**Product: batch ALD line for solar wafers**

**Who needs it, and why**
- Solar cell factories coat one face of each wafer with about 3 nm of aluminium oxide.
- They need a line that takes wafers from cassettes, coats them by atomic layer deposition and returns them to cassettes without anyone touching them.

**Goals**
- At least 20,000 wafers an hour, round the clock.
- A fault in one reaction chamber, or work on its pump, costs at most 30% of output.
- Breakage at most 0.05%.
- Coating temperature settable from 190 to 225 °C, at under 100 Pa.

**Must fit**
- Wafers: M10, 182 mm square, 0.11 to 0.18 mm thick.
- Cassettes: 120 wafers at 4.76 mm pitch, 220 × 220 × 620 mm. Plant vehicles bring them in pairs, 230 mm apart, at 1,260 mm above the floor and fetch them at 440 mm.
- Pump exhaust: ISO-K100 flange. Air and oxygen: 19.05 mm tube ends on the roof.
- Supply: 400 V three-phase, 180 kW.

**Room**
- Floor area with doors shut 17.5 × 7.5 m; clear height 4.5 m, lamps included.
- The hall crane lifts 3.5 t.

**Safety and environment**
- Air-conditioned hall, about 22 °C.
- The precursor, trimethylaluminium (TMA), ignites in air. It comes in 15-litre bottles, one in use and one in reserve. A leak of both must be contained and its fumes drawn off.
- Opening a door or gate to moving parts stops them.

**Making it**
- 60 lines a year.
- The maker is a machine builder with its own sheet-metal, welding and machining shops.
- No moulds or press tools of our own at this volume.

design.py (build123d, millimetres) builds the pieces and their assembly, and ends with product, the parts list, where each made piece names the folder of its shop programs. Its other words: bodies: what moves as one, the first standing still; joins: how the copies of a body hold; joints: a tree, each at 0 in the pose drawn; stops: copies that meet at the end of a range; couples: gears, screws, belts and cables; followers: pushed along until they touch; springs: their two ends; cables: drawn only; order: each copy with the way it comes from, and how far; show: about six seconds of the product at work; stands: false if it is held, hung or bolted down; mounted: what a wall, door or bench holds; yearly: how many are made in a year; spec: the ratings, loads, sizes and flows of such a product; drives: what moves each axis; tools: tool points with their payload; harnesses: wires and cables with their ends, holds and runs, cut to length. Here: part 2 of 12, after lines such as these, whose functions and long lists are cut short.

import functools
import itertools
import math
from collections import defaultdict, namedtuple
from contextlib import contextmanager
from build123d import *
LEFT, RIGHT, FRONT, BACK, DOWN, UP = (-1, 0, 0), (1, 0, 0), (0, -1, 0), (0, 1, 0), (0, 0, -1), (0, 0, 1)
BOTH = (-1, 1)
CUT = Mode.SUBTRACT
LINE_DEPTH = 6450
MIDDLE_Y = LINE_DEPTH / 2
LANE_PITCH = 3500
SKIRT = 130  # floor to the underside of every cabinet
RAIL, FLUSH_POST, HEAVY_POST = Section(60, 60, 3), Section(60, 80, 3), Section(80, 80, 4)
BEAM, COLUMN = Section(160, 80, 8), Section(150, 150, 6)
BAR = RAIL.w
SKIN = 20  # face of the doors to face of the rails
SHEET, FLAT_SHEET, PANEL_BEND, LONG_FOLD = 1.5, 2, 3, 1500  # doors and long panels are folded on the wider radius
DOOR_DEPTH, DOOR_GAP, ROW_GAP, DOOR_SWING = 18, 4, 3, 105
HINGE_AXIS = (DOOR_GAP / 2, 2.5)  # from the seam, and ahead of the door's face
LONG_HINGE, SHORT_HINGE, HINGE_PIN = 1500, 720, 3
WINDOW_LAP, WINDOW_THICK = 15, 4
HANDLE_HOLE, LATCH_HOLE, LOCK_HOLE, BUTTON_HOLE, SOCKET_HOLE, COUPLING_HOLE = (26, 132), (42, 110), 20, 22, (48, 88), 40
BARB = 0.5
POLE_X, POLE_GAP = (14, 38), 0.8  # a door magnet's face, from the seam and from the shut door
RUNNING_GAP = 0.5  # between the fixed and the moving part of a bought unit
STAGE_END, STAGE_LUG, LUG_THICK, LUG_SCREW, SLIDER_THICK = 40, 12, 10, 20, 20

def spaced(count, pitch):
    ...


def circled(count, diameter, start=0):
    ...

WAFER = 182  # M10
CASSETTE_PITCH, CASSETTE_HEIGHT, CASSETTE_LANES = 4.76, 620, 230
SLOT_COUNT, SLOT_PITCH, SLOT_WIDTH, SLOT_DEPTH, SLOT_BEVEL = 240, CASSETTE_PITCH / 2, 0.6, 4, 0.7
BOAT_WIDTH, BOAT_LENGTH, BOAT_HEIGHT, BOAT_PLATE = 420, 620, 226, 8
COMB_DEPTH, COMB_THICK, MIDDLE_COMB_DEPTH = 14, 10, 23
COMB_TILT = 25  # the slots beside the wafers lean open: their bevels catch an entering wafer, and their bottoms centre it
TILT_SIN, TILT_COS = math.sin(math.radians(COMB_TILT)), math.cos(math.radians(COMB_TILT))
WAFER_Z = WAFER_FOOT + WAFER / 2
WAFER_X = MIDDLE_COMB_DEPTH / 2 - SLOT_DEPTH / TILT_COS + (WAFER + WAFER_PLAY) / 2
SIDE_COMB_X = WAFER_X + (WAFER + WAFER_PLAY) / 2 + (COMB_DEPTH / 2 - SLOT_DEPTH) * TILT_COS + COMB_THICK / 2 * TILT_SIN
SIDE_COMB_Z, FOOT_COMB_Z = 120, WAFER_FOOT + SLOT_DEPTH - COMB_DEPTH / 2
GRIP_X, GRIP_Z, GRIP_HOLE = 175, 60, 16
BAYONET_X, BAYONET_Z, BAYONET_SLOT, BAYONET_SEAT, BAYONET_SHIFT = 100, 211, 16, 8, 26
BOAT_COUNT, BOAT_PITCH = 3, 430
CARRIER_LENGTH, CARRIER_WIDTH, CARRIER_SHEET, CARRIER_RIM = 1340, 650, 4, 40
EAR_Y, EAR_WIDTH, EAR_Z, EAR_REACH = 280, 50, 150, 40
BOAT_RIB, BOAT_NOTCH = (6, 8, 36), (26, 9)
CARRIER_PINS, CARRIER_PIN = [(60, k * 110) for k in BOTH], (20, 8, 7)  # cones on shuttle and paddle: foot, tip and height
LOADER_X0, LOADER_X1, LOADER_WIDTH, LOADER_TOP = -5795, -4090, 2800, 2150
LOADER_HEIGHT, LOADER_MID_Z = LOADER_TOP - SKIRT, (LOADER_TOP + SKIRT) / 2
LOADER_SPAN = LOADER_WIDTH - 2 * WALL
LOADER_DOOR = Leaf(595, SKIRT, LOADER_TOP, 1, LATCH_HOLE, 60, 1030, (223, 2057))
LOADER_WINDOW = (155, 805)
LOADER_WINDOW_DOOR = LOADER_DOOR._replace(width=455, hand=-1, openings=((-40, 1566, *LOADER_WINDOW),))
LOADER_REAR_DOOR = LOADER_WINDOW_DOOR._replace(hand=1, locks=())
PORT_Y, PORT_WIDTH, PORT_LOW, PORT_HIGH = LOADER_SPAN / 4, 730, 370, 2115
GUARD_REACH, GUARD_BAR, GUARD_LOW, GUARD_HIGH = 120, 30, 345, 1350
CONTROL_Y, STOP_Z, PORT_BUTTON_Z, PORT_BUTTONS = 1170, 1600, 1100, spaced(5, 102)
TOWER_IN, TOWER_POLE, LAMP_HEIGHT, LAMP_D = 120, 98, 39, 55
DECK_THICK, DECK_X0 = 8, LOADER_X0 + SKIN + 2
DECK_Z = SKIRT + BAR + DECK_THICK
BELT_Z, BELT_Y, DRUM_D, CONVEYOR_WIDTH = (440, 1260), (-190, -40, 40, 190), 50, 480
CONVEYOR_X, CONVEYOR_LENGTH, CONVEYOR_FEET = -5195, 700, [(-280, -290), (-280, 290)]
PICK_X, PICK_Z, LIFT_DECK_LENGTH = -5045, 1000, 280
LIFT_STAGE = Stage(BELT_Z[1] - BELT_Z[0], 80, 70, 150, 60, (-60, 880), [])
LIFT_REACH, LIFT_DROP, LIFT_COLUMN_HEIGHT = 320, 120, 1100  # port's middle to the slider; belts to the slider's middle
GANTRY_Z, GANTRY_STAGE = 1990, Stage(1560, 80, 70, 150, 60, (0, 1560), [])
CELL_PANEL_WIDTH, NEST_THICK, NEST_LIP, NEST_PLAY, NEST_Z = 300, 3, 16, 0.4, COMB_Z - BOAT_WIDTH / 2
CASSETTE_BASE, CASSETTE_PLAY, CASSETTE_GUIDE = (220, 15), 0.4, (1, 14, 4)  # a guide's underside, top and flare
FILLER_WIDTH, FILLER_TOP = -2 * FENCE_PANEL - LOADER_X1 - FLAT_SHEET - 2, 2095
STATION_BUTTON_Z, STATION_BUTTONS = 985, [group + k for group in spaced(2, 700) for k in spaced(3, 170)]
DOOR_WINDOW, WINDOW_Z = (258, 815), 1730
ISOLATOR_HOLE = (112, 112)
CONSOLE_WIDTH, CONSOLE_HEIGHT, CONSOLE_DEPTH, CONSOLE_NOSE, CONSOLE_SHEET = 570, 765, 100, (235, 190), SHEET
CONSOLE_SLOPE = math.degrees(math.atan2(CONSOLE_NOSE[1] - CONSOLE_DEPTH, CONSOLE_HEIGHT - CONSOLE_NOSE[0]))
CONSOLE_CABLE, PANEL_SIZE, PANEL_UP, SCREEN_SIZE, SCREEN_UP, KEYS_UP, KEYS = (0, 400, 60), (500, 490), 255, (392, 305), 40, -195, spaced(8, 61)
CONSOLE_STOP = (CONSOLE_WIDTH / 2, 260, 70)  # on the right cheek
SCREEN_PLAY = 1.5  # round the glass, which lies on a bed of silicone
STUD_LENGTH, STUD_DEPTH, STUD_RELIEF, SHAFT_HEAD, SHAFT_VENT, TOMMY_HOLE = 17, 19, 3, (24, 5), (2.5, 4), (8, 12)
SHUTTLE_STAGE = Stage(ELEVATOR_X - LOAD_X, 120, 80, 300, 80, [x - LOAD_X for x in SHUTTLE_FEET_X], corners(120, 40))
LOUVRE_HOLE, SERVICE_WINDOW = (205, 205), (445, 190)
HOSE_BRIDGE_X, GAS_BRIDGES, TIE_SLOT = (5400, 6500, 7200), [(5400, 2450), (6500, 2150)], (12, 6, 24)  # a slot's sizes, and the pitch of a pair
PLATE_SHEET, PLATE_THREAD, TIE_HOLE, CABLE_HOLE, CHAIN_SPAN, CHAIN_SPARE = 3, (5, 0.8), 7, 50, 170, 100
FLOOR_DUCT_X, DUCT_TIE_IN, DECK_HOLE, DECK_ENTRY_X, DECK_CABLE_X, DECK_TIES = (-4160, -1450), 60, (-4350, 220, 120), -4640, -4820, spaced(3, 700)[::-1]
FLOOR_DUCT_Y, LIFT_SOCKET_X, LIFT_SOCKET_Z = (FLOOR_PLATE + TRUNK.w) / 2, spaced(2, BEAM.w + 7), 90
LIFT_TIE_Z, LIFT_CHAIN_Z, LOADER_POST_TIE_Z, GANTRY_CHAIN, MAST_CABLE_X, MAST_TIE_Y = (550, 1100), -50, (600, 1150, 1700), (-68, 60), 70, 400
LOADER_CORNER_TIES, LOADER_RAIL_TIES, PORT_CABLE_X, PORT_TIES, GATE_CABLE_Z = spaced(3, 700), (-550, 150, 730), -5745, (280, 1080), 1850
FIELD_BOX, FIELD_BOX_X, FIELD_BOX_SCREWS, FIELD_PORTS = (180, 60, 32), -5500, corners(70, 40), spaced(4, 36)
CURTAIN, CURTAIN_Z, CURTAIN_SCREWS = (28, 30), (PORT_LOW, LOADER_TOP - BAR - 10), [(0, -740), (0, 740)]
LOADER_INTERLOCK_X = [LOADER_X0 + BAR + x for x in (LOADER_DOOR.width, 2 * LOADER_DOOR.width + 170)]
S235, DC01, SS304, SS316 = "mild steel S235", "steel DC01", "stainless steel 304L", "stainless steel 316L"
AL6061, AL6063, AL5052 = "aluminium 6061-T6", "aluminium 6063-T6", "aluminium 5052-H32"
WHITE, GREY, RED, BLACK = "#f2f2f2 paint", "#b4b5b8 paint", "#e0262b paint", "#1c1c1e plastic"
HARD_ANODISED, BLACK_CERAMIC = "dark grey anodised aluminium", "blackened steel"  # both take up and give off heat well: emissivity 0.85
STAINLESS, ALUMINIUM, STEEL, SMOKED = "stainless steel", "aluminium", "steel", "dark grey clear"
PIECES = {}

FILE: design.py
def listed(entry):
    def mark(make):
        make = functools.cache(make)
        folder = make.__name__.removeprefix("make_")
        make.piece = folder.replace("_", " ").capitalize()
        PIECES[make.piece] = entry if "bought" in entry else {"folder": folder, **entry}
        return make
    return mark


def made(material, finish, **more):
    return listed({"material": material, "finish": finish, **more})


def bought(name, grams=None, finish=None, **more):
    return listed({"bought": name, **({"grams": grams} if grams else {}), **({"finish": finish} if finish else {}), **more})


def threads(starts, way, d, pitch, length, male=False):
    return [{"male": male, "d": d, "pitch": pitch, "from": list(p), "to": list(Vector(p) + Vector(way) * length)} for p in starts]


# ======== Features, and the shapes that many pieces share

def blocks(spans, mode=Mode.ADD):
    """Boxes (x0, x1, y0, y1, z0, z1)."""
    add([Solid.make_box(*(abs(b - a) for a, b in zip(s[::2], s[1::2])), Plane(tuple(map(min, s[::2], s[1::2])))) for s in spans], mode=mode)


def block(x0, x1, y0, y1, z0, z1, mode=Mode.ADD):
    blocks([(x0, x1, y0, y1, z0, z1)], mode)


def rods(starts, way, d, length, mode=Mode.ADD):
    if starts:
        with Locations(*[Plane(p, z_dir=way) for p in starts]):
            Cylinder(d / 2, length, align=(Align.CENTER, Align.CENTER, Align.MIN), mode=mode)


def rod(start, way, d, length, mode=Mode.ADD):
    rods([start], way, d, length, mode)


def drill(starts, way, d, depth):
    rods(starts, way, d, depth, CUT)


def tap(starts, way, d, pitch, depth):
    """Blind threads, with the core hole three pitches deeper."""
    drill(starts, way, d, depth)
    drill(starts, way, round(d - pitch + 0.01, 1), depth + 3 * pitch)


def hexagon(flats, z0, z1):
    extrude(polygon(circled(6, flats / math.cos(math.radians(30))), Plane.XY.offset(z0)), z1 - z0)


def captive_screws(spots, z, length):
    """The cap screws M8 that come with a bought unit; their heads bear at z."""
    add([Pos(x, y, z) * cap_screw(8, length) for x, y in spots])


def captive_threads(spots, length):
    return threads([(x, y, 0) for x, y in spots], DOWN, 8, 1.25, length, male=True)


def lug_threads(spots):
    return captive_threads(spots, LUG_SCREW - LUG_THICK)


def plate_screws(spots):
    return threads([(x, y, 0) for x, y in spots], DOWN, *PLATE_THREAD, 6, male=True)


def flange_screws(spots):
    """Captive screws that pass through a flange from behind its face at z = 0."""
    add([at(*p, -LUG_THICK, DOWN) * cap_screw(8, LUG_SCREW) for p in spots])


def flange_threads(spots):
    return threads([(*p, 0) for p in spots], UP, 8, 1.25, LUG_SCREW - LUG_THICK, male=True)


@functools.cache
def rounded(w, h, r):
    with BuildSketch() as outline:
        RectangleRounded(w, h, r)
    return outline.face()


def bosses(starts, way, w, h, r, length, mode=Mode.ADD):
    """Bars with round corners; w lies along x, or along y if the bars run along x."""
    extrude([Plane(p, x_dir=BACK if way[0] else RIGHT, z_dir=way) * rounded(w, h, r) for p in starts], length, dir=way, mode=mode)


def boss(start, way, w, h, r, length, mode=Mode.ADD):
    bosses([start], way, w, h, r, length, mode)


def polygon(points, plane=Plane.XY):
    with BuildSketch(plane) as outline:
        Polygon(*points, align=None)
    return outline.sketch


def openings(cuts, z0, z1):
    """Cuts round (x, y, d) and square (x, y, w, h) openings from z0 to z1."""
    for size in dict.fromkeys(cut[2:] for cut in cuts):
        starts = [(*cut[:2], z0) for cut in cuts if cut[2:] == size]
        if len(size) == 1:
            drill(starts, UP, *size, z1 - z0)
        else:
            bosses(starts, UP, *size, min(2 * (z1 - z0), min(size) / 4), z1 - z0, CUT)


def tie_bridges(spots, along=RIGHT):
    """Pairs of slots, for ties round what runs along x or y."""
    size = TIE_SLOT[:2] if along[0] else TIE_SLOT[1::-1]
    return [(x + k * along[1], y + k * along[0], *size) for x, y in spots for k in spaced(2, TIE_SLOT[2])]


def beside(points, offset):
    """The corners of a line that runs to the left of these."""
    path = [Vector(*p) for p in points]
    lefts = [Vector(a.Y - b.Y, b.X - a.X).normalized() for a, b in zip(path, path[1:])]
    return [tuple(p + (a + b) * (offset / (1 + a.dot(b))))[:2] for p, a, b in zip(path, lefts[:1] + lefts, lefts + lefts[-1:])]


def folded(points, t, plane, r=None):
    """The section of a folded sheet: points are the corners of one face, the metal lies to their left, and r is the inside radius."""
    r = r or t
    path = [Vector(*p) for p in points]
    ways = [(b - a).normalized() for a, b in zip(path, path[1:])]
    other = [Vector(p) for p in beside(points, t)]
    outer_inner = [(p, q) if a.cross(b).Z > 0 else (q, p) for p, q, a, b in zip(path[1:], other[1:], ways, ways[1:])]
    with BuildSketch(plane) as section:
        Polygon(*path, *other[::-1], align=None)
        for radius, bends in zip((r + t, r), zip(*outer_inner)):
            fillet([v for v in section.vertices() if any((Vector(v) - p).length < 0.01 for p in bends)], radius)
    return section.sketch


def flanged(width, depth):
    return [(width / 2, -depth), (width / 2, 0), (-width / 2, 0), (-width / 2, -depth)]


def tray(w, h, depth=SKIN, cuts=(), t=SHEET, side_depth=None):
    """A panel with its face on z = 0 and four flanges folded toward -z."""
    with BuildPart() as panel:
        for plane, across_, along_, flange in ((Plane.XZ, w, h, side_depth or depth), (Plane.YZ, h, w, depth)):
            extrude(folded(flanged(across_, flange), t, plane, PANEL_BEND), along_ / 2 - PANEL_BEND - t, both=True)
        openings(cuts, -t, 0)
    return panel.part


def channel(w, h, depth=SKIN, cuts=(), level=False):
    """A fixed panel: like a tray, but folded only at the two edges that are welded to the frame, the upright or the level ones."""
    plane, across_, along_ = (Plane.YZ, h, w) if level else (Plane.XZ, w, h)
    with BuildPart() as panel:
        extrude(folded(flanged(across_, depth), SHEET, plane, PANEL_BEND if along_ > LONG_FOLD else SHEET), along_ / 2, both=True)
        openings(cuts, -SHEET, 0)
    return panel.part


def plate(w, h, t=FLAT_SHEET, cuts=(), r=2):
    """A flat blank on z = 0."""
    with BuildPart() as blank:
        extrude(rounded(w, h, r), t)
        openings(cuts, 0, t)
    return blank.part


@functools.cache
def hollow_section(section):
    w, h, wall = section
    with BuildSketch() as outline:
        RectangleRounded(w, h, 2 * wall)
        RectangleRounded(w - 2 * wall, h - 2 * wall, wall, mode=CUT)
    return outline.face()


def box_tube(length, section=RAIL, top=(), bottom=(), ties=()):
    """Hollow section along x about its middle, with holes (x, y, d) in its +z and -z walls, and pairs of holes (x, wall) for cable ties."""
    with BuildPart() as tube:
        extrude(Plane.YZ.offset(-length / 2) * hollow_section(section), length)
        openings(top, section.h / 2 - 2 * section.wall, section.h / 2)
        openings(bottom, -section.h / 2, 2 * section.wall - section.h / 2)
        for x, wall in ties:
            drill([(x, k * wall[2], k * wall[1]) for k in spaced(2, TIE_SLOT[2])], wall, TIE_HOLE, max(section))
    return tube.part


def turned(profile):
    """A piece of the outline (r, z), revolved about z."""
    with BuildPart() as piece:
        revolve(polygon(profile, Plane.XZ), Axis.Z)
    return piece.part


def pipe(d, wall, length):
    return turned([(d / 2 - wall, 0), (d / 2, 0), (d / 2, length), (d / 2 - wall, length)])


def bent_tube(points, d, wall, radius):
    with BuildPart() as tube:
        with BuildLine():
            FilletPolyline(*points, radius=radius)
        with BuildSketch(Plane(points[0], z_dir=Vector(points[1]) - Vector(points[0]))):
            Circle(d / 2)
            if wall:
                Circle(d / 2 - wall, mode=CUT)
        sweep()
    return tube.part


def stud(d, pitch, length, relief=STUD_RELIEF):
    """The outline of a threaded end below z = 0, with its lead-in and its relief."""
    root = d / 2 - 0.8 * pitch
    return [(0, -length), (root, -length), (d / 2, 0.8 * pitch - length), (d / 2, -relief), (root, -relief), (root, 0)]


def o_ring(d, cord):
    with BuildPart() as ring:
        Torus(d / 2, cord / 2)
    return ring.part


def snap_body(hole, depth, t=SHEET, places=((0, 0),)):
    """What a panel fitting has behind its bezel: a body that fills the opening, and barbs behind the sheet."""
    for x, y in places:
        if isinstance(hole, tuple):
            boss((x, y, 0), DOWN, hole[0] - 0.2, hole[1] - 0.2, 4, depth)
            block(x - hole[0] / 2 - BARB, x + hole[0] / 2 + BARB, y - hole[1] / 4, y + hole[1] / 4, -t, -t - 3)
        else:
            rod((x, y, 0), DOWN, hole - 0.2, depth)
            rod((x, y, -t), DOWN, hole + 2 * BARB, 3)


def stage_bolts(stage):
    return [(x, k * (stage.width / 2 + STAGE_LUG)) for x in stage.feet for k in BOTH]


def stage_threads(stage):
    return threads([(x, y, stage.height + SLIDER_THICK) for x, y in stage.holes], DOWN, 8, 1.25, 16)


def servo(start, way, frame):
    """Coupling housing, servo motor and encoder cap in line."""
    start, step = Vector(start), Vector(way) * frame
    boss(start, way, frame - 6, frame - 6, 4, frame)
    boss(start + step, way, frame, frame, frame / 8, 1.5 * frame)
    rod(start + step * 2.5, way, frame - 10, frame / 2)


def stage_case(stage):
    x0, x1 = -stage.slider / 2 - STAGE_END, stage.stroke + stage.slider / 2 + STAGE_END
    with BuildPart() as case:
        boss((x0, 0, stage.height / 2), RIGHT, stage.width, stage.height, 3, x1 - x0)
        blocks([(x0 + 20, x1 - 20, k * (stage.width / 2 - 16), k * (stage.width / 2 - 10), stage.height - 8, stage.height) for k in BOTH], CUT)
        blocks([(x - 20, x + 20, -stage.width / 2 - 2 * STAGE_LUG, stage.width / 2 + 2 * STAGE_LUG, 0, LUG_THICK) for x in stage.feet])
        captive_screws(stage_bolts(stage), LUG_THICK, LUG_SCREW)
        if stage.motor:
            servo((x1, 0, stage.height / 2), RIGHT, stage.motor)
    return case.part


def stage_slider(stage):
    top = stage.height + SLIDER_THICK
    with BuildPart() as slider:
        block(-stage.slider / 2, stage.slider / 2, -stage.width / 2, stage.width / 2, stage.height + RUNNING_GAP, top)
        for k in BOTH:
            block(-stage.slider / 2, stage.slider / 2, k * (stage.width / 2 - 15.5), k * (stage.width / 2 - 10.5), stage.height - 7, top)
        drill([(x, y, top) for x, y in stage.holes], DOWN, 8, 16)
    return slider.part


# ======== Placing, joining and moving. A way in is given in the piece's own axes.

PLACES, BODIES, BOXES = defaultdict(list), defaultdict(list, frame=[]), {}
JOINS, JOINTS, DRIVES, STOPS, COUPLES, FOLLOWERS, SPRINGS, TOOLS, MOUNTED, MATES, HARNESSES, ORDER = ([] for _ in range(12))
OPEN_STEPS, OPEN_BODY, DETOUR, OPEN_DOOR = [ORDER], ["frame"], [], {}
APPROACH = 80


def at(x, y, z, up=UP, along=RIGHT):
    """A place where the piece's z points up, and its x along."""
    return Plane((x, y, z), x_dir=along, z_dir=up).location


def upright(x, y, z):
    return at(x, y, z, BACK, UP)


def across(x, y, z, side=1):
    return at(x, y, z, UP, (0, side, 0))


def facing(x, y, z, out):
    """A place on a wall: z points out of it, y up."""
    return at(x, y, z, out, Vector(UP).cross(Vector(out)))


def point(place, p=(0, 0, 0)):
    return [round(v, 3) for v in (place * Pos(p)).position]


def direction(place, way):
    return [round(v, 6) + 0.0 for v in (place * Pos(way)).position - place.position]


@contextmanager
def riding(body):
    OPEN_BODY.append(body)
    yield
    OPEN_BODY.pop()


@contextmanager
def aside(group, way=UP, travel=APPROACH, *detour):
    """What is put within is built apart, and then brought in as one; here the way is in the line's axes."""
    OPEN_STEPS.append([])
    members = dict(BOXES)
    BOXES.clear()
    yield
    BOXES.update(members)
    steps = OPEN_STEPS.pop()
    OPEN_STEPS[-1].append({"group": group, "steps": steps})
    with by_way_of(*detour):
        step(["@" + group], way, travel)


@contextmanager
def by_way_of(*moves):
    """Further moves, from the piece's place outward, for what is put within."""
    DETOUR.extend(moves)
    yield
    DETOUR.clear()


@contextmanager
def through(door_body, out):
    """What is put within comes in through this door, which is held out of the way."""
    before = dict(OPEN_DOOR)
    OPEN_DOOR["aside"] = dict.fromkeys(BODIES[door_body], [v * LINE_DEPTH for v in out])
    yield
    OPEN_DOOR.clear()
    OPEN_DOOR.update(before)


def step(names, way, travel):
    if isinstance(way, str):
        way_in = {"in_place": way}
    elif DETOUR:
        way_in = {"path": [[v * travel for v in way], *DETOUR], **OPEN_DOOR}
    else:
        way_in = {"from": way, "travel": travel} if any("put" in s for s in OPEN_STEPS[-1]) else {}
    OPEN_STEPS[-1].append({"put": names, **way_in})


def copy_of(make, place, body=None):
    PLACES[make.piece].append(place)
    name = f"{make.piece}-{len(PLACES[make.piece])}"
    BODIES[body or OPEN_BODY[-1]].append(name)
    return name


def join(name, **joins):
    for kind, others in joins.items():
        JOINS.extend([name, other, kind] for other in ([others] if isinstance(others, str) else others))


def put_all(make, places, way=UP, travel=APPROACH, **joins):
    names = [copy_of(make, place) for place in places]
    step(names, way if isinstance(way, str) else direction(places[0], way), travel)
    for name in names:
        join(name, **joins)
    return names


def put(make, place, way=UP, travel=APPROACH, **joins):
    return put_all(make, [place], way, travel, **joins)[0]


def put_unit(parts, way=UP, travel=APPROACH, **joins):
    """The parts (make, place, body) of one bought unit; way and joins are those of the first."""
    names = [copy_of(*part) for part in parts]
    step(names, direction(parts[0][1], way), travel)
    join(names[0], **joins)
    return names


def screw(make, place, holes, z=0, sunk=0):
    return put_all(make, [place * Pos(x, y, z) for x, y in holes], travel=round(-make().bounding_box().min.Z) + sunk + 2)


def member(make, place, way=UP):
    """A member of a weldment: it is welded to each earlier member that it butts on; a floor or roof only to those that it lies along."""
    name = put(make, place, way)
    own = make().bounding_box()
    box = [sorted(pair) for pair in zip(point(place, own.min), point(place, own.max))]
    for other, its in BOXES.items():
        shared = sorted(min(a[1], b[1]) - max(a[0], b[0]) for a, b in zip(box, its))
        if abs(shared[0]) < 0.01 and shared[1] > SKIN + 5 and shared[2] > sorted(own.size)[1] / 20:
            join(name, weld=other)
    BOXES[name] = box
    return name


def stand_on_feet(spots):
    MOUNTED.extend(member(make_levelling_foot, Pos(x, y, 0), DOWN) for x, y in spots)


def joint(name, kind, place, way, limits, on="frame", **more):
    JOINTS.append({"name": name, "type": kind, "on": on, "moves": name, "at": point(place), "axis": direction(place, way),
                   **({"range": list(limits)} if limits else {}), **more})


def drive(name, by, rated, peak, speed, brake=False):
    DRIVES.append({"joint": name, "by": list(by), "rated": rated, "peak": peak, "speed": speed, "brake": brake})


def carries(name, place, p, kg):
    TOOLS.append({"on": name, "at": point(place, p), "payload_kg": kg})


def copies(make):
    return [place * make() for place in PLACES[make.piece]]


def named(*makes):
    return [f"{make.piece}-{k + 1}" for make in makes for k in range(len(PLACES[make.piece]))]


def place_of(name):
    piece, number = name.rsplit("-", 1)
    return PLACES[piece][int(number) - 1]


def nearest(make, *p):
    return min(named(make), key=lambda name: (place_of(name).position - Vector(p)).length)


# ======== Screws and cabinet fittings

@functools.cache
def cap_screw(d, length):
    head, key = {8: (13, 6), 10: (16, 8), 20: (30, 17)}[d]
    with BuildPart() as bolt:
        rod((0, 0, 0), DOWN, d, length)
        rod((0, 0, 0), UP, head, d)
        extrude(polygon(circled(6, key / math.cos(math.radians(30))), Plane.XY.offset(d)), -0.55 * d, mode=CUT)
    return bolt.part


@bought("ISO4762 M8x20")
def make_screw_m8x20():
    return cap_screw(8, 20)


@bought("ISO4762 M8x30")
def make_screw_m8x30():
    return cap_screw(8, 30)


@bought("ISO4762 M8x45", finish="zinc steel")
def make_screw_m8x45():
    return cap_screw(8, 45)


@bought("ISO4762 M10x30")
def make_screw_m10x30():
    return cap_screw(10, 30)


@bought("levelling foot M20 x 130 with weld plate and anchor pad, 20 kN", 950, "zinc steel", material=S235)
def make_levelling_foot():
    with BuildPart() as foot:
        add(turned([(0, 0), (45, 0), (45, 6), (16, 20), (10, 20), (10, SKIRT - 8), (0, SKIRT - 8)]))
        extrude(polygon(circled(6, 34), Plane.XY.offset(SKIRT - 26)), 18)
        block(-BAR / 2, BAR / 2, -BAR / 2, BAR / 2, SKIRT - 8, SKIRT)
    return foot.part


def hinge_half(length, fixed):
    """One leaf of a continuous hinge along y; it lies in the gap beside the door, and the fixed one is cranked onto the frame."""
    knuckle, leaf = length / 5 - 0.2, 1.85
    x0 = 0 if fixed else DOOR_GAP - leaf
    with BuildPart() as half:
        block(x0, x0 + leaf, -length / 2, length / 2, -SKIN if fixed else 1 - DOOR_DEPTH, -0.5)
        if fixed:
            block(0, 18, -length / 2, length / 2, -SKIN, leaf - SKIN)
        starts = [y - knuckle / 2 for y in spaced(3 if fixed else 2, 2 * length / 5)]
        rods([(HINGE_AXIS[0], y, HINGE_AXIS[1]) for y in starts], BACK, 5, knuckle)
        blocks([(x0, x0 + leaf, y, y + knuckle, -1, HINGE_AXIS[1]) for y in starts])
    return half.part


@bought("weld-on continuous hinge 720", 450, GREY, material=DC01)
def make_short_hinge_leaf():
    return hinge_half(SHORT_HINGE, True)


@bought("weld-on continuous hinge 720", 220, GREY, material=DC01)
def make_short_hinge_flap():
    return hinge_half(SHORT_HINGE, False)


STOP_HINGE = "weld-on continuous hinge 1500 with hardened pin and opening stop"


@bought(STOP_HINGE, 1020, GREY, material=DC01)
def make_stop_hinge_leaf():
    axis = Pos(HINGE_AXIS[0], 0, HINGE_AXIS[1])
    with BuildPart() as leaf:  # the stop keeps a door, and the console on it, off the next one
        add(hinge_half(LONG_HINGE, True))
        rod(point(axis, (0, -LONG_HINGE / 2, 0)), BACK, HINGE_PIN - 0.1, LONG_HINGE)
        with Locations(*[axis * Rot(0, -DOOR_SWING, 0) * Pos(1, y, -HINGE_AXIS[1]) for y in spaced(3, 2 * LONG_HINGE / 5)]):
            Box(12, 80, 3.5, align=(Align.MIN, Align.CENTER, Align.MIN))
    return leaf.part


@bought(STOP_HINGE, 430, GREY, material=DC01)
def make_stop_hinge_flap():
    with BuildPart() as flap:
        add(hinge_half(LONG_HINGE, False))
        drill([(HINGE_AXIS[0], -LONG_HINGE / 2, HINGE_AXIS[1])], BACK, HINGE_PIN, LONG_HINGE)
    return flap.part


SPRING_HINGE = "weld-on continuous spring hinge 1500, stainless, closes with 15 N m"


@bought(SPRING_HINGE, 1150, STAINLESS, material=SS304)
def make_closing_hinge_leaf():
    return hinge_half(LONG_HINGE, True)


@bought(SPRING_HINGE, 460, STAINLESS, material=SS304)
def make_closing_hinge_flap():
    return hinge_half(LONG_HINGE, False)


def hinge_of(leaf):
    if leaf.sprung:
        return make_closing_hinge_leaf, make_closing_hinge_flap
    return (make_stop_hinge_leaf, make_stop_hinge_flap) if leaf.high - leaf.low > LONG_HINGE else (make_short_hinge_leaf, make_short_hinge_flap)


def door_latch(hole):
    """Its rods and cams are left out"""
    w, h = hole
    with BuildPart() as latch:
        boss((0, 0, 0), UP, w + 10, h + 12, 8, 4)
        snap_body(hole, 16)
        boss((0, 12, 4), DOWN, w - 6, h - 34, 4, 3, CUT)
        boss((0, 12, 1), UP, w - 10, h - 38, 3, 5)  # lever
        rod((0, 12 - h / 2, 4), UP, 18, 2)  # release button
    return latch.part


@bought("snap-in swing handle 36 x 144 with catch", 110, "#c4c5c8 plastic", material="PA6")
def make_swing_handle():
    return door_latch(HANDLE_HOLE)


@bought("snap-in flush latch 52 x 122 with catch", 130, "#c4c5c8 plastic", material="PA6")
def make_flush_latch():
    return door_latch(LATCH_HOLE)


@bought("snap-in quarter-turn lock 20", 14, "#b4b5b8 plastic", material="PA6")
def make_door_lock():
    with BuildPart() as lock:
        rod((0, 0, 0), UP, 28, 4)
        snap_body(LOCK_HOLE, 16)
        block(-1.5, 1.5, -7, 7, 1, 4, CUT)
    return lock.part


@bought("weld-on double magnetic catch, 2 x 60 N", 240, GREY, material=DC01)
def make_door_catch():
    with BuildPart() as catch:
        block(-POLE_X[1], POLE_X[1], -15, 15, 0, 3)
        magnet_poles(1, 14)
    return catch.part


@bought("snap-in service socket, RJ45 and USB, with flap", 90, BLACK, material="PA6")
def make_service_socket():
    with BuildPart() as socket:
        boss((0, 0, 0), UP, SOCKET_HOLE[0] + 14, SOCKET_HOLE[1] + 14, 6, 8)
        snap_body(SOCKET_HOLE, 16)
    return socket.part


@bought("snap-in rotary isolator 400 V 63 A", 650, BLACK, material="PA6")
def make_isolator():
    with BuildPart() as switch:
        boss((0, 0, 0), UP, 132, 132, 16, 6)
        snap_body(ISOLATOR_HOLE, 45)
        rod((0, 0, 6), UP, 76, 10)
        boss((0, 0, 16), UP, 18, 84, 6, 22)
    return switch.part


@bought("snap-in filter fan 24 V 12 W with louvre 225 x 225", 1100, "#9a9b9e plastic", material="ABS")
def make_louvre_fan():
    with BuildPart() as fan:
        boss((0, 0, 0), UP, 225, 225, 6, 12)
        snap_body(LOUVRE_HOLE, 40)
        drill([(0, 0, -40)], UP, 190, 41)
        for y in spaced(6, 33):
            extrude(polygon([(y - 14, 12), (y + 8, 12), (y + 14, 0.5), (y + 2, 0.5)], Plane.YZ), 98, both=True, mode=CUT)
    return fan.part


@bought("snap-in emergency stop button 22, two breaking contacts", 70, "#d01820 plastic", material="PA6")
def make_emergency_stop():
    with BuildPart() as button:
        add(turned([(0, 0), (32, 0), (32, 3), (14, 3), (14, 16), (20, 16), (20, 26), (14, 30), (0, 30)]))
        snap_body(BUTTON_HOLE, 40)
    return button.part


def button_bar(places, t=SHEET):
    """Push buttons along x on one contact carrier, which snaps in from behind the panel."""
    with BuildPart() as bar:
        block(min(places) - 20, max(places) + 20, -16, 16, -t - 14, -t)
        rods([(x, 0, -t) for x in places], UP, BUTTON_HOLE - 0.2, t + 8)
        rods([(x, 0, 0) for x in places], UP, BUTTON_HOLE + 2 * BARB, 4)
    return bar.part


@bought("bar of five lit push buttons 22, 24 V", 260, "#9a9b9e plastic", material="PA6")
def make_port_buttons():
    return button_bar(PORT_BUTTONS)


@bought("bar of six lit push buttons 22, 24 V", 560, BLACK, material="PA6")
def make_station_buttons():
    return button_bar(STATION_BUTTONS)


@bought("signal tower 24 V 5 W, red, amber and green lamps, snap-in foot", 400, "#5c5a3c plastic", material="PC")
def make_signal_tower():
    top, r = TOWER_POLE + 3 * LAMP_HEIGHT, LAMP_D / 2
    seams = [(r - dr, TOWER_POLE + k * LAMP_HEIGHT + dz) for k in range(4) for dr, dz in ((0, -1), (1, 0), (0, 1))]
    with BuildPart() as tower:
        add(turned([(0, 0), (25, 0), (25, 6), (10, 10), (10, 55), (r, 62), *seams, (r, top + 38), (0, top + 42)]))
        snap_body(BUTTON_HOLE, 12, FLAT_SHEET)
    return tower.part


def window_pane(size):
    return plate(size[0] + 2 * WINDOW_LAP, size[1] + 2 * WINDOW_LAP, WINDOW_THICK, r=8)


@made("PC", BLACK)
def make_door_window():
    return window_pane(DOOR_WINDOW)


@made("PC", BLACK)
def make_loader_window():
    return window_pane(LOADER_WINDOW)


@made("PC", BLACK)
def make_service_window():
    return window_pane(SERVICE_WINDOW)


def other_hand(leaf):
    return leaf._replace(hand=-leaf.hand, openings=tuple((-x, *rest) for x, *rest in leaf.openings))


def door_cuts(leaf):
    """The openings of a door, about its middle."""
    edge, mid = leaf.hand * (leaf.width / 2 - leaf.latch_in), (leaf.low + leaf.high) / 2
    cuts = [*leaf.openings, *((edge, z, LOCK_HOLE) for z in leaf.locks), *([(edge, leaf.latch_z, *leaf.latch)] if leaf.latch else [])]
    return [(x, z - mid, *size) for x, z, *size in cuts]


def cladding(width, height):
    """A fixed panel from rail to rail, which leaves a seam all round."""
    return channel(width - 2 * DOOR_GAP, height - 2 * ROW_GAP, level=True)


def door(leaf, more=(), t=SHEET):
    """Its upper and lower flanges stop it on the frame; those at its sides clear the hinge."""
    return tray(leaf.width - 2 * DOOR_GAP, leaf.high - leaf.low - 2 * ROW_GAP, SKIN, [*door_cuts(leaf), *more], t, DOOR_DEPTH)


FITTINGS = {HANDLE_HOLE: make_swing_handle, LATCH_HOLE: make_flush_latch, (LOCK_HOLE,): make_door_lock, SOCKET_HOLE: make_service_socket,
            ISOLATOR_HOLE: make_isolator, LOUVRE_HOLE: make_louvre_fan}
WINDOWS = {DOOR_WINDOW: make_door_window, LOADER_WINDOW: make_loader_window, SERVICE_WINDOW: make_service_window}
Hung = namedtuple("Hung", "body name place leaf")


def hang_doors(row, x, y, side, doors, swing=DOOR_SWING, **more):
    """Welds on a row of doors (make, leaf, the post of its hinge) that runs from x toward +x in the wall at y, the last one first."""
    hung = []
    x += sum(leaf.width for _, leaf, _ in doors)
    for k, (make, leaf, post) in reversed(list(enumerate(doors, 1))):
        x -= leaf.width
        body = f"{row} door {k}"
        place = facing(x + leaf.width / 2, y, (leaf.low + leaf.high) / 2, (0, side, 0))
        seam = place * Pos(-leaf.hand * leaf.width / 2, 0, 0) * Rot(0, 0, 90 - 90 * leaf.hand)
        fixed, flap = put_unit([(half, seam, on) for half, on in zip(hinge_of(leaf), ("frame", body))], weld=post)
        with riding(body):
            hung.insert(0, Hung(body, put(make, place, (0.19 * leaf.hand, 0, 1), weld=flap), place, leaf))
        joint(body, "hinge", seam * Pos(HINGE_AXIS[0], 0, HINGE_AXIS[1]), FRONT, (0, swing), **more)
        if leaf.heavy:
            STOPS.append({"joint": body, "at": swing, "between": [hung[0].name, fixed]})
    return hung


def fit_doors(hung, *detour):
    """After the paint: windows are bonded in from behind, latches and locks snap in from the front."""
    for body, name, place, leaf in hung:
        with riding(body):
            for x, y, *size in door_cuts(leaf):
                size = tuple(size)
                if size in WINDOWS:
                    with by_way_of(*detour):
                        put(WINDOWS[size], place * Pos(x, y, -SHEET - WINDOW_THICK), DOWN, glue=name)
                elif size in FITTINGS:
                    put(FITTINGS[size], place * Pos(x, y, 0), snap=name)
                else:
                    put(FITTINGS[size[::-1]], place * Pos(x, y, 0) * Rot(0, 0, 90), snap=name)


def door_rail(make, side, z):
    """The side rail behind the front or the rear doors at this height."""
    return nearest(make, 0, MIDDLE_Y + side * LINE_DEPTH / 2, z)


def shut_on(hung, rail):
    """Each door shuts against the rail behind its upper flange, or behind its lower one if there is none above; magnets hold it there."""
    for body, name, place, leaf in hung:
        STOPS.append({"joint": body, "at": 0, "between": [name, nearest(rail, *point(place)[:2], leaf.high)]})


def weld_catch(rail, x, side):
    _, y, z = near(rail, 0, 0, BAR / 2)
    put(make_door_catch, at(x, y, z, UP, (side, 0, 0)), BACK, weld=rail)


def fit_tower(x, y, z, roof):
    put(make_signal_tower, Pos(x, y, z), snap=roof)


# ======== Consoles: origin at the middle of the lower edge, on the wall

def console_outline(inset=0):
    """The corners (height, depth) of the console's front, or of a line that runs inset behind it."""
    return beside([(CONSOLE_HEIGHT, 0), (CONSOLE_HEIGHT, CONSOLE_DEPTH), CONSOLE_NOSE, (0, CONSOLE_DEPTH), (0, 0)], inset)


@made(DC01, WHITE)
def make_console_case():
    half, depth = CONSOLE_WIDTH / 2, CONSOLE_NOSE[1]
    with BuildPart() as case:
        extrude(folded([(-half, depth), (-half, 0), (half, 0), (half, depth)], CONSOLE_SHEET, Plane.XZ), CONSOLE_HEIGHT, dir=BACK)
        extrude(polygon(console_outline(CONSOLE_SHEET), Plane.YZ), half, both=True, mode=Mode.INTERSECT)
        fillet(case.edges().filter_by(Axis.X).filter_by(lambda e: e.center().Z > CONSOLE_DEPTH / 2), CONSOLE_SHEET)
        openings([CONSOLE_CABLE], 0, CONSOLE_SHEET)
        drill([CONSOLE_STOP], LEFT, BUTTON_HOLE, CONSOLE_SHEET)
    return case.part


@made(DC01, RED)
def make_console_front():
    with BuildPart() as front:
        extrude(folded(console_outline(), CONSOLE_SHEET, Plane.YZ), CONSOLE_WIDTH / 2, both=True)
        extrude(console_face() * rounded(PANEL_SIZE[0] - 20, PANEL_SIZE[1] - 20, 4), -CONSOLE_SHEET, mode=CUT)
    return front.part


def console_face():
    return Pos(0, *CONSOLE_NOSE) * Rot(-CONSOLE_SLOPE, 0, 0) * Pos(0, PANEL_UP, 0)


@bought("snap-in 19 inch panel PC 24 V 60 W", 6500, "#e4e4e6 plastic", material="ABS")
def make_operator_panel():
    with BuildPart() as panel:
        boss((0, 0, 0), UP, *PANEL_SIZE, 6, 3)
        boss((0, SCREEN_UP, 3), UP, SCREEN_SIZE[0] + 60, SCREEN_SIZE[1] + 70, 8, 6)
        boss((0, SCREEN_UP, 9), DOWN, *(side + 2 * SCREEN_PLAY for side in SCREEN_SIZE), 3, 3, CUT)
        snap_body((PANEL_SIZE[0] - 20, PANEL_SIZE[1] - 20), 45, CONSOLE_SHEET)
        block(KEYS[0] - 20, KEYS[-1] + 20, KEYS_UP - 16, KEYS_UP + 16, -45, 0, CUT)
        drill([(x, KEYS_UP, 0) for x in KEYS], UP, BUTTON_HOLE, 3)
    return panel.part


@bought("capacitive touch glass 19 inch", 880, BLACK, material="glass")
def make_touch_screen():
    return plate(*SCREEN_SIZE, 3)


@bought("bar of eight lit push buttons 22, 24 V", 280, BLACK, material="PA6")
def make_console_buttons():
    return button_bar(KEYS, 3)


@bought("self-adhesive ledge pull 120", 45, ALUMINIUM, material=AL6063)
def make_console_pull():
    with BuildPart() as pull:
        extrude(folded([(-18, 0), (18, 0), (18, 18), (2, 18)], 2, Plane.YZ), 60, both=True)
    return pull.part


def weld_console(place, wall):
    return put(make_console_front, place, travel=250, weld=put(make_console_case, place, weld=wall))


def fit_console(place, front):
    face = place * console_face()
    put(make_emergency_stop, place * at(*CONSOLE_STOP, RIGHT, BACK), snap=named(make_console_case)[-1])
    with aside(f"panel of {front}", direction(face, UP)):
        panel = put(make_operator_panel, face, snap=front)
        put(make_touch_screen, face * Pos(0, SCREEN_UP, 6), glue=panel)
        put(make_console_buttons, face * Pos(0, KEYS_UP, 3), DOWN, snap=panel)


# ======== Boats and carriers. A boat lies along y with its wafers upright and parallel to the flow, which runs along x.

def comb_slots(depth):
    """The corners of the bevelled slots, each for a pair of wafers."""
    edge, half = depth / 2, SLOT_WIDTH / 2
    slot = [(half + SLOT_BEVEL, edge), (half, edge - SLOT_BEVEL), (half, edge - SLOT_DEPTH)]
    slot += [(-x, y) for x, y in slot[::-1]]
    return [(round(x - middle, 3), y) for middle in spaced(SLOT_COUNT, SLOT_PITCH) for x, y in slot]


def comb_scrap(depth):
    """What the slots take from a bar of this depth."""
    slots = comb_slots(depth)
    return [*slots, (slots[-1][0], depth / 2 + SLOT_DEPTH), (slots[0][0], depth / 2 + SLOT_DEPTH)]


def middle_comb_section():
    foot, z = MIDDLE_COMB_DEPTH / 2, COMB_THICK / 2
    top = foot - COMB_THICK * TILT_SIN / TILT_COS
    return [(-foot, -z), (foot, -z), (top, z), (-top, z)]


@made(AL6061, HARD_ANODISED)
def make_boat_comb():
    x, y = BOAT_LENGTH / 2, COMB_DEPTH / 2
    with BuildPart() as comb:  # a bar along x, with slots in its +y edge
        extrude(polygon([(x, y), *comb_slots(COMB_DEPTH), (-x, y), (-x, -y), (x, -y)], Plane.XY.offset(-COMB_THICK / 2)), COMB_THICK, clean=False)
    return comb.part


@made(AL6061, HARD_ANODISED)
def make_boat_middle_comb():
    flank = Pos(0, MIDDLE_COMB_DEPTH / 2, -COMB_THICK / 2) * Rot(COMB_TILT, 0, 0)
    with BuildPart() as slots:
        extrude(polygon(comb_scrap(0), Plane.XY.offset(-COMB_THICK)), 3 * COMB_THICK, dir=UP, clean=False)
    with BuildPart() as comb:
        extrude(polygon(middle_comb_section(), Plane.YZ), BOAT_LENGTH / 2, both=True)
        add([place * flank * slots.part for place in half_turns(Pos())], clean=False, mode=CUT)
    return comb.part


@made(AL6061, HARD_ANODISED)
def make_boat_end_plate():
    notch, (mouth, depth), root = BAYONET_SLOT, BOAT_NOTCH, BOAT_RIB[0] / 2 + 0.4
    with BuildPart() as end:
        with BuildSketch():
            RectangleRounded(BOAT_WIDTH, BOAT_HEIGHT, 6, align=(Align.CENTER, Align.MIN))
            with Locations((0, SIDE_COMB_Z)):
                Polygon(*middle_comb_section(), align=None, mode=CUT)
            for k in BOTH:
                with Locations((k * SIDE_COMB_X, SIDE_COMB_Z)):
                    Rectangle(COMB_DEPTH, COMB_THICK, -k * COMB_TILT, mode=CUT)
                with Locations((k * WAFER_X, 0)):  # the foot combs lie close over the carrier, so that no gas passes under the wafers
                    Rectangle(COMB_THICK, 2 * FOOT_COMB_Z + COMB_DEPTH, mode=CUT)
                with Locations((k * GRIP_X, GRIP_Z)):  # for the pegs of the robot's jaws
                    Circle(GRIP_HOLE / 2, mode=CUT)
                with Locations((k * BAYONET_X - BAYONET_SHIFT / 2, BAYONET_Z - BAYONET_SEAT)):  # bayonet: a hoist's rod goes down, across, and up into its seat
                    RectangleRounded(BAYONET_SHIFT + notch, notch, 1.5, mode=CUT)
                with Locations((k * BAYONET_X - BAYONET_SHIFT, BOAT_HEIGHT)):
                    Rectangle(notch, 2 * (BOAT_HEIGHT - BAYONET_Z + BAYONET_SEAT), mode=CUT)
                with Locations((k * BAYONET_X, BAYONET_Z)):
                    RectangleRounded(notch, notch, 1.5, mode=CUT)
            Polygon((-mouth / 2, 0), (mouth / 2, 0), (root, BOAT_RIB[1] - 1), (root, depth), (-root, depth), (-root, BOAT_RIB[1] - 1), align=None, mode=CUT)
        extrude(amount=BOAT_PLATE / 2, both=True)
    return end.part

@made(AL5052, HARD_ANODISED)
def make_boat_carrier():
    x, y, t, seat = CARRIER_LENGTH / 2, CARRIER_WIDTH / 2, CARRIER_SHEET, CARRIER_PIN[0] + 0.5
    ears = [(-x - EAR_REACH, EAR_Z), (-x, EAR_Z), (-x, 0), (x, 0), (x, EAR_Z), (x + EAR_REACH, EAR_Z)]
    with BuildPart() as carrier:
        extrude(folded([(-y, CARRIER_RIM), (-y, 0), (y, 0), (y, CARRIER_RIM)], t, Plane.YZ), x - 3 * t, both=True)
        for k in BOTH:
            extrude(folded(ears, t, Plane.XZ.offset(k * EAR_Y)), EAR_WIDTH / 2, both=True)
        openings([(*p, 30) for p in SHUTTLE_STAGE.holes], 0, t)  # room for the heads of the shuttle table's screws
        openings([(*CARRIER_PINS[0], seat), (*CARRIER_PINS[1], seat, seat + 4)], 0, t)
    return carrier.part


@made(AL5052, HARD_ANODISED)
def make_carrier_rib():
    (t, low, high), end, foot = BOAT_RIB, CARRIER_WIDTH / 2 - CARRIER_SHEET, BOAT_LENGTH / 2 + 0.6
    half = [(end - CARRIER_SHEET, 0), (end - 0.5, CARRIER_SHEET), (end - 0.5, high), (end - 4, high), (foot, low)]
    with BuildPart() as rib:
        extrude(polygon([*half, *((-x, y) for x, y in half[::-1])]), t / 2, both=True)
    return rib.part


@bought("conical locating pin 20 x 7, stainless, M8 stud", 14, STAINLESS, material=SS304, threads=captive_threads([(0, 0)], 10))
def make_carrier_pin():
    foot, tip, height = CARRIER_PIN
    with BuildPart() as pin:
        add(turned([(0, -10), (4, -10), (4, 0), (foot / 2, 0), (foot / 2, 1.5), (tip / 2, height), (0, height)]))
        extrude(polygon(circled(6, 4.6), Plane.XY.offset(height)), -4, mode=CUT)
    return pin.part


def fit_carrier_pins(place):
    put_all(make_carrier_pin, [place * Pos(p) for p in CARRIER_PINS], travel=20)


def build_carrier(group, place, seat):
    with aside(group, UP, 30):
        carrier = put(make_boat_carrier, place, rests=seat)
        put_all(make_carrier_rib, [place * at(x, 0, CARRIER_SHEET, RIGHT, BACK) for x in spaced(BOAT_COUNT, BOAT_PITCH)], BACK, weld=carrier)
    return carrier


def build_boat(group, place, seat):
    with aside(group, UP, BOAT_HEIGHT + 10):
        ends = [place * at(0, k * (BOAT_LENGTH - BOAT_PLATE) / 2, 0, FRONT) for k in BOTH]
        first = put(make_boat_end_plate, ends[0])
        combs = [put(make_boat_middle_comb, place * at(0, 0, SIDE_COMB_Z, UP, BACK), RIGHT, weld=first)]
        for k in BOTH:
            combs.append(put(make_boat_comb, place * at(k * SIDE_COMB_X, 0, SIDE_COMB_Z, (TILT_SIN, 0, k * TILT_COS), BACK), RIGHT, weld=first))
            combs.append(put(make_boat_comb, place * at(k * WAFER_X, 0, FOOT_COMB_Z, RIGHT, BACK), RIGHT, weld=first))
        last = put(make_boat_end_plate, ends[1], DOWN, weld=combs)
    join(first, rests=seat)
    return last


# ======== Loaders

@made(S235, WHITE)
def make_loader_corner_post():
    with BuildPart() as post:
        add(box_tube(LOADER_HEIGHT, FLUSH_POST, ties=[(z, UP) for z in LOADER_CORNER_TIES]))
        drill([(z, 0, 0) for _, z in CURTAIN_SCREWS], BACK, PLATE_THREAD[0], BAR)
    return post.part


@made(S235, WHITE)
def make_loader_post():
    return box_tube(LOADER_HEIGHT, ties=[(z - LOADER_MID_Z, DOWN) for z in LOADER_POST_TIE_Z])


@made(S235, WHITE)
def make_loader_side_rail():
    switches = interlock_holes(LOADER_INTERLOCK_X, (LOADER_X0 + LOADER_X1) / 2)
    return box_tube(LOADER_X1 - LOADER_X0 - 2 * BAR, bottom=switches, ties=[(x, DOWN) for x in LOADER_RAIL_TIES])


@made(S235, WHITE)
def make_loader_cross_rail():
    return box_tube(LOADER_SPAN)


@made(S235, WHITE)
def make_loader_mullion():
    return box_tube(LOADER_HEIGHT - 2 * BAR)


@made(S235, WHITE)
def make_gantry_beam():
    return box_tube(LOADER_SPAN, BEAM, top=[(x - GANTRY_STAGE.stroke / 2, y, 8) for x, y in stage_bolts(GANTRY_STAGE)])


LIFT_COLUMN_Z, LIFT_ANCHOR_Z = DECK_Z + LIFT_COLUMN_HEIGHT / 2, sum(BELT_Z) / 2 + LIFT_CHAIN_Z


@made(S235, WHITE)
def make_lift_column():
    start = BELT_Z[0] - LIFT_DROP - LIFT_COLUMN_Z
    ties = [*((z - LIFT_COLUMN_Z, DOWN) for z in LIFT_TIE_Z), *((LIFT_ANCHOR_Z - LIFT_COLUMN_Z, wall) for wall in (FRONT, BACK))]
    return box_tube(LIFT_COLUMN_HEIGHT, BEAM, top=[(start + x, y, 8) for x, y in stage_bolts(LIFT_STAGE)], ties=ties)


@made(S235, WHITE)
def make_loader_deck():
    cuts = [*((CONVEYOR_X + x, k * PORT_Y + y, 8) for k in BOTH for x, y in CONVEYOR_FEET), (DECK_HOLE[0], FLOOR_DUCT_Y, *DECK_HOLE[1:])]
    cuts += [(x, y, 10) for x, y, *_ in tie_bridges([(DECK_ENTRY_X, FLOOR_DUCT_Y)]) + tie_bridges([(DECK_CABLE_X, y) for y in DECK_TIES], BACK)]
    cuts += plate_holes((FIELD_BOX_X, 0), FIELD_BOX_SCREWS)
    return plate(LOADER_X1 - DECK_X0, LOADER_SPAN - 4, DECK_THICK, [(x - (DECK_X0 + LOADER_X1) / 2, *rest) for x, *rest in cuts])


@made(S235, WHITE)
def make_nest_column():
    return box_tube(NEST_Z - NEST_THICK - DECK_Z, COLUMN)


@made(S235, WHITE)
def make_boat_nest():
    """The boat lies on the edges of its end plates, with a lip behind it; a second lip rises between the plates and centres them."""
    t, back, front, half = NEST_THICK, -WAFER_Z - NEST_PLAY / 2 - NEST_THICK, WAFER / 2, BOAT_LENGTH / 2 + 15
    inside, top = BOAT_LENGTH / 2 - BOAT_PLATE - NEST_PLAY / 2, NEST_THICK + NEST_LIP
    with BuildPart() as nest:
        extrude(folded([(back, top), (back, 0), (front - 6 * t, 0)], t, Plane.XZ), half, both=True)
        extrude(folded([(0, 0), (front, 0), (front, top)], t, Plane.XZ), inside, both=True)
        chamfer(nest.edges().filter_by(Axis.X).group_by(Axis.Z)[-1].group_by(Axis.X)[-1], 5)
    return nest.part


def loader_end_panel(hand):
    x = hand * (CONTROL_Y - PORT_Y)
    port = (0, (PORT_LOW + PORT_HIGH) / 2 - LOADER_MID_Z, PORT_WIDTH, PORT_HIGH - PORT_LOW)
    buttons = [(x, z - LOADER_MID_Z, BUTTON_HOLE) for z in (STOP_Z, *(PORT_BUTTON_Z + k for k in PORT_BUTTONS))]
    return channel(LOADER_SPAN / 2, LOADER_HEIGHT, cuts=[port, *buttons])


@made(DC01, WHITE)
def make_right_port_panel():
    return loader_end_panel(1)


@made(DC01, WHITE)
def make_left_port_panel():
    return loader_end_panel(-1)


@made(DC01, "#d8d8da paint")
def make_port_guard():
    x, y = GUARD_REACH / 2, (GUARD_HIGH - GUARD_LOW) / 2
    with BuildPart() as guard:
        extrude(folded([(x, -GUARD_BAR), (x, 0), (-x, 0), (-x, -GUARD_BAR)], 3, Plane.XZ), y, both=True)
        boss((GUARD_BAR, 0, 0), DOWN, GUARD_REACH, 2 * (y - GUARD_BAR), 4, GUARD_BAR, CUT)
    return guard.part


@made(DC01, WHITE)
def make_loader_aisle_panel():
    return channel(LOADER_X1 - LOADER_X0 - BAR, LOADER_HEIGHT)


@made(DC01, WHITE)
def make_loader_cell_panel():
    return plate(CELL_PANEL_WIDTH, LOADER_HEIGHT, cuts=[(0, GATE_CABLE_Z - LOADER_MID_Z, BUTTON_HOLE)])


@made(DC01, WHITE)
def make_aisle_guard():
    return plate(LANE_PITCH - LOADER_WIDTH + BAR - 4, LOADER_HEIGHT)


@made(DC01, WHITE)
def make_filler_panel():
    return channel(FILLER_WIDTH, FILLER_TOP - SKIRT)


@made(DC01, WHITE)
def make_loader_roof():
    length = LOADER_X1 - LOADER_X0
    return plate(length, LOADER_WIDTH, cuts=[(TOWER_IN - length / 2, TOWER_IN - LOADER_WIDTH / 2, BUTTON_HOLE)])


@made(DC01, WHITE)
def make_loader_left_door():
    return door(LOADER_DOOR)


@made(DC01, WHITE)
def make_loader_right_door():
    return door(other_hand(LOADER_DOOR))


@made(DC01, WHITE)
def make_loader_window_door():
    return door(LOADER_WINDOW_DOOR)


@made(DC01, WHITE)
def make_loader_rear_window_door():
    return door(LOADER_REAR_DOOR)


@made(DC01, WHITE)
def make_loader_rear_panel():
    return cladding(2 * LOADER_DOOR.width, LOADER_HEIGHT - 8)  # its flanges stand on the flats of the rails


def belt_bed(x0, x1):
    """Side rails, cassette guides, idler and four belts, whose tops lie on z = 0; the drum motor lies in the end at x1."""
    half, end = CONVEYOR_WIDTH / 2, DRUM_D / 2 + 3
    with BuildPart() as bed:
        bosses([((x0 + x1) / 2, y - 15, -end) for y in BELT_Y], BACK, x1 - x0, 2 * end, end - 0.5, 30)
        drill([(x1 - end, -half, -end)], BACK, DRUM_D + 2 * RUNNING_GAP, 2 * half)
        rod((x0 + end, -half, -end), BACK, 30, 2 * half)
        rails = [(x0, x1, k * half, k * (half + 20), -62, -4) for k in BOTH]
        guides = [(x0, x1, k * (half - 10), k * (half + 2), 20, 40) for k in BOTH]
        blocks([*rails, *guides, *((x, x + 30, k * half, k * (half + 20), -4, 44) for k in BOTH for x in (x0 + 40, x1 - 70))])
    return bed.part


CONVEYOR = "two-level cassette conveyor 700 with two drum motors 24 V 40 W, encoders and captive screws M8"
CASSETTE_LIFT = ("cassette lift: ball screw linear actuator 80, stroke 820, lead 10, servo motor 400 W with encoder and brake, "
                 "captive screws M8, and conveyor 280 with drum motor 24 V 40 W, centring guides and end stop")
GANTRY = ("four-axis servo actuator 1560 x 450 x 222 x 180 degrees, 400 W, 200 W with brake, 100 W and a bus motor 24 V 20 W on a gear 18, "
          "with encoders, energy chain, rotary vacuum feed, FKM face seal and captive screws M8")


@bought(CONVEYOR, 36000, ALUMINIUM, threads=lug_threads(CONVEYOR_FEET))
def make_port_conveyor():
    y, levels, bed = CONVEYOR_WIDTH / 2 + 20, [z - DECK_Z for z in BELT_Z], belt_bed(-CONVEYOR_LENGTH, 0)
    with BuildPart() as conveyor:
        blocks([(-520, -40, k * y, k * (y + 50), 0, LUG_THICK) for k in BOTH])
        captive_screws(CONVEYOR_FEET, LUG_THICK, LUG_SCREW)
        blocks([(x - 20, x + 20, k * y, k * (y + 40), 0, levels[1] - 4) for k in BOTH for x in (-500, -60)])  # legs
        blocks([(10 - CONVEYOR_LENGTH, 60 - CONVEYOR_LENGTH, k * y, k * (y + 70), z - 50, z + 10) for k in BOTH for z in levels])  # docking sensors
        add([Pos(0, 0, z) * bed for z in levels])
    return conveyor.part


def belt_drum():
    with BuildPart() as drum:
        rod((0, RUNNING_GAP - CONVEYOR_WIDTH / 2, 0), BACK, DRUM_D, CONVEYOR_WIDTH - 2 * RUNNING_GAP)
    return drum.part


@bought(CONVEYOR, 2400, STAINLESS)
def make_port_drum_motor():
    return belt_drum()


@bought(CASSETTE_LIFT, 2400, STAINLESS)
def make_lift_drum_motor():
    return belt_drum()


def lift_bed(end):
    """The belts drive each cassette between flared guides and hold it against the stop at this end."""
    (low, high, flare), nose, half = CASSETTE_GUIDE, CASSETTE_BASE[0] / 2, CONVEYOR_WIDTH / 2
    inner, outer = (CASSETTE_LANES / 2 + k * (nose + CASSETTE_PLAY / 2) for k in BOTH)
    mouth, stop = -LIFT_DECK_LENGTH / 2, nose + 12
    guides = [[(stop, 0), (stop, inner), (-nose, inner), (mouth, inner - flare), (mouth, 0)],
              [(stop, outer), (stop, half + 20), (mouth, half + 20), (mouth, outer + 2 * flare), (-nose, outer)]]
    with BuildPart() as conveyor:
        for guide, k in itertools.product(guides, BOTH):
            extrude(polygon([(end * x, k * y) for x, y in guide], Plane.XY.offset(low)), high - low, dir=UP)
        blocks([(end * nose, end * stop, -half, half, low, high), (-60, 60, -3, 3, -62, low)])
        block(-110, 110, LIFT_REACH - LUG_THICK, LIFT_REACH, -LIFT_DROP - 75, LIFT_SOCKET_Z + 30)
        add(at(0, LIFT_REACH + LIFT_STAGE.height + SLIDER_THICK, -LIFT_DROP, FRONT, UP) * stage_slider(LIFT_STAGE))
        bosses([(x, LIFT_REACH, LIFT_SOCKET_Z + 15) for x in LIFT_SOCKET_X], BACK, 36, 30, 3, 22)  # sockets of motor and sensor
        for k in BOTH:
            arm = [(-CONVEYOR_WIDTH / 2 - 20, -62), (-CONVEYOR_WIDTH / 2 - 20, -80), (LIFT_REACH, -LIFT_DROP - 70), (LIFT_REACH, -62)]
            extrude(polygon(arm, Plane.YZ.offset(k * 55)), 5, both=True)
        drill([(x + k, LIFT_REACH, LIFT_CHAIN_Z) for x in LIFT_SOCKET_X for k in spaced(2, TIE_SLOT[2])], FRONT, TIE_HOLE, LUG_THICK)
        add(belt_bed(-LIFT_DECK_LENGTH / 2, LIFT_DECK_LENGTH / 2))
    return conveyor.part


@bought(CASSETTE_LIFT, 8600, ALUMINIUM)
def make_lift_conveyor():
    return lift_bed(1)


@bought(CASSETTE_LIFT, 8600, ALUMINIUM)
def make_opposite_lift_conveyor():
    return lift_bed(-1)


LIFT_BEDS = (make_opposite_lift_conveyor, make_lift_conveyor)


@bought(CASSETTE_LIFT, 11000, ALUMINIUM, threads=lug_threads(stage_bolts(LIFT_STAGE)))
def make_cassette_lift_case():
    return stage_case(LIFT_STAGE)
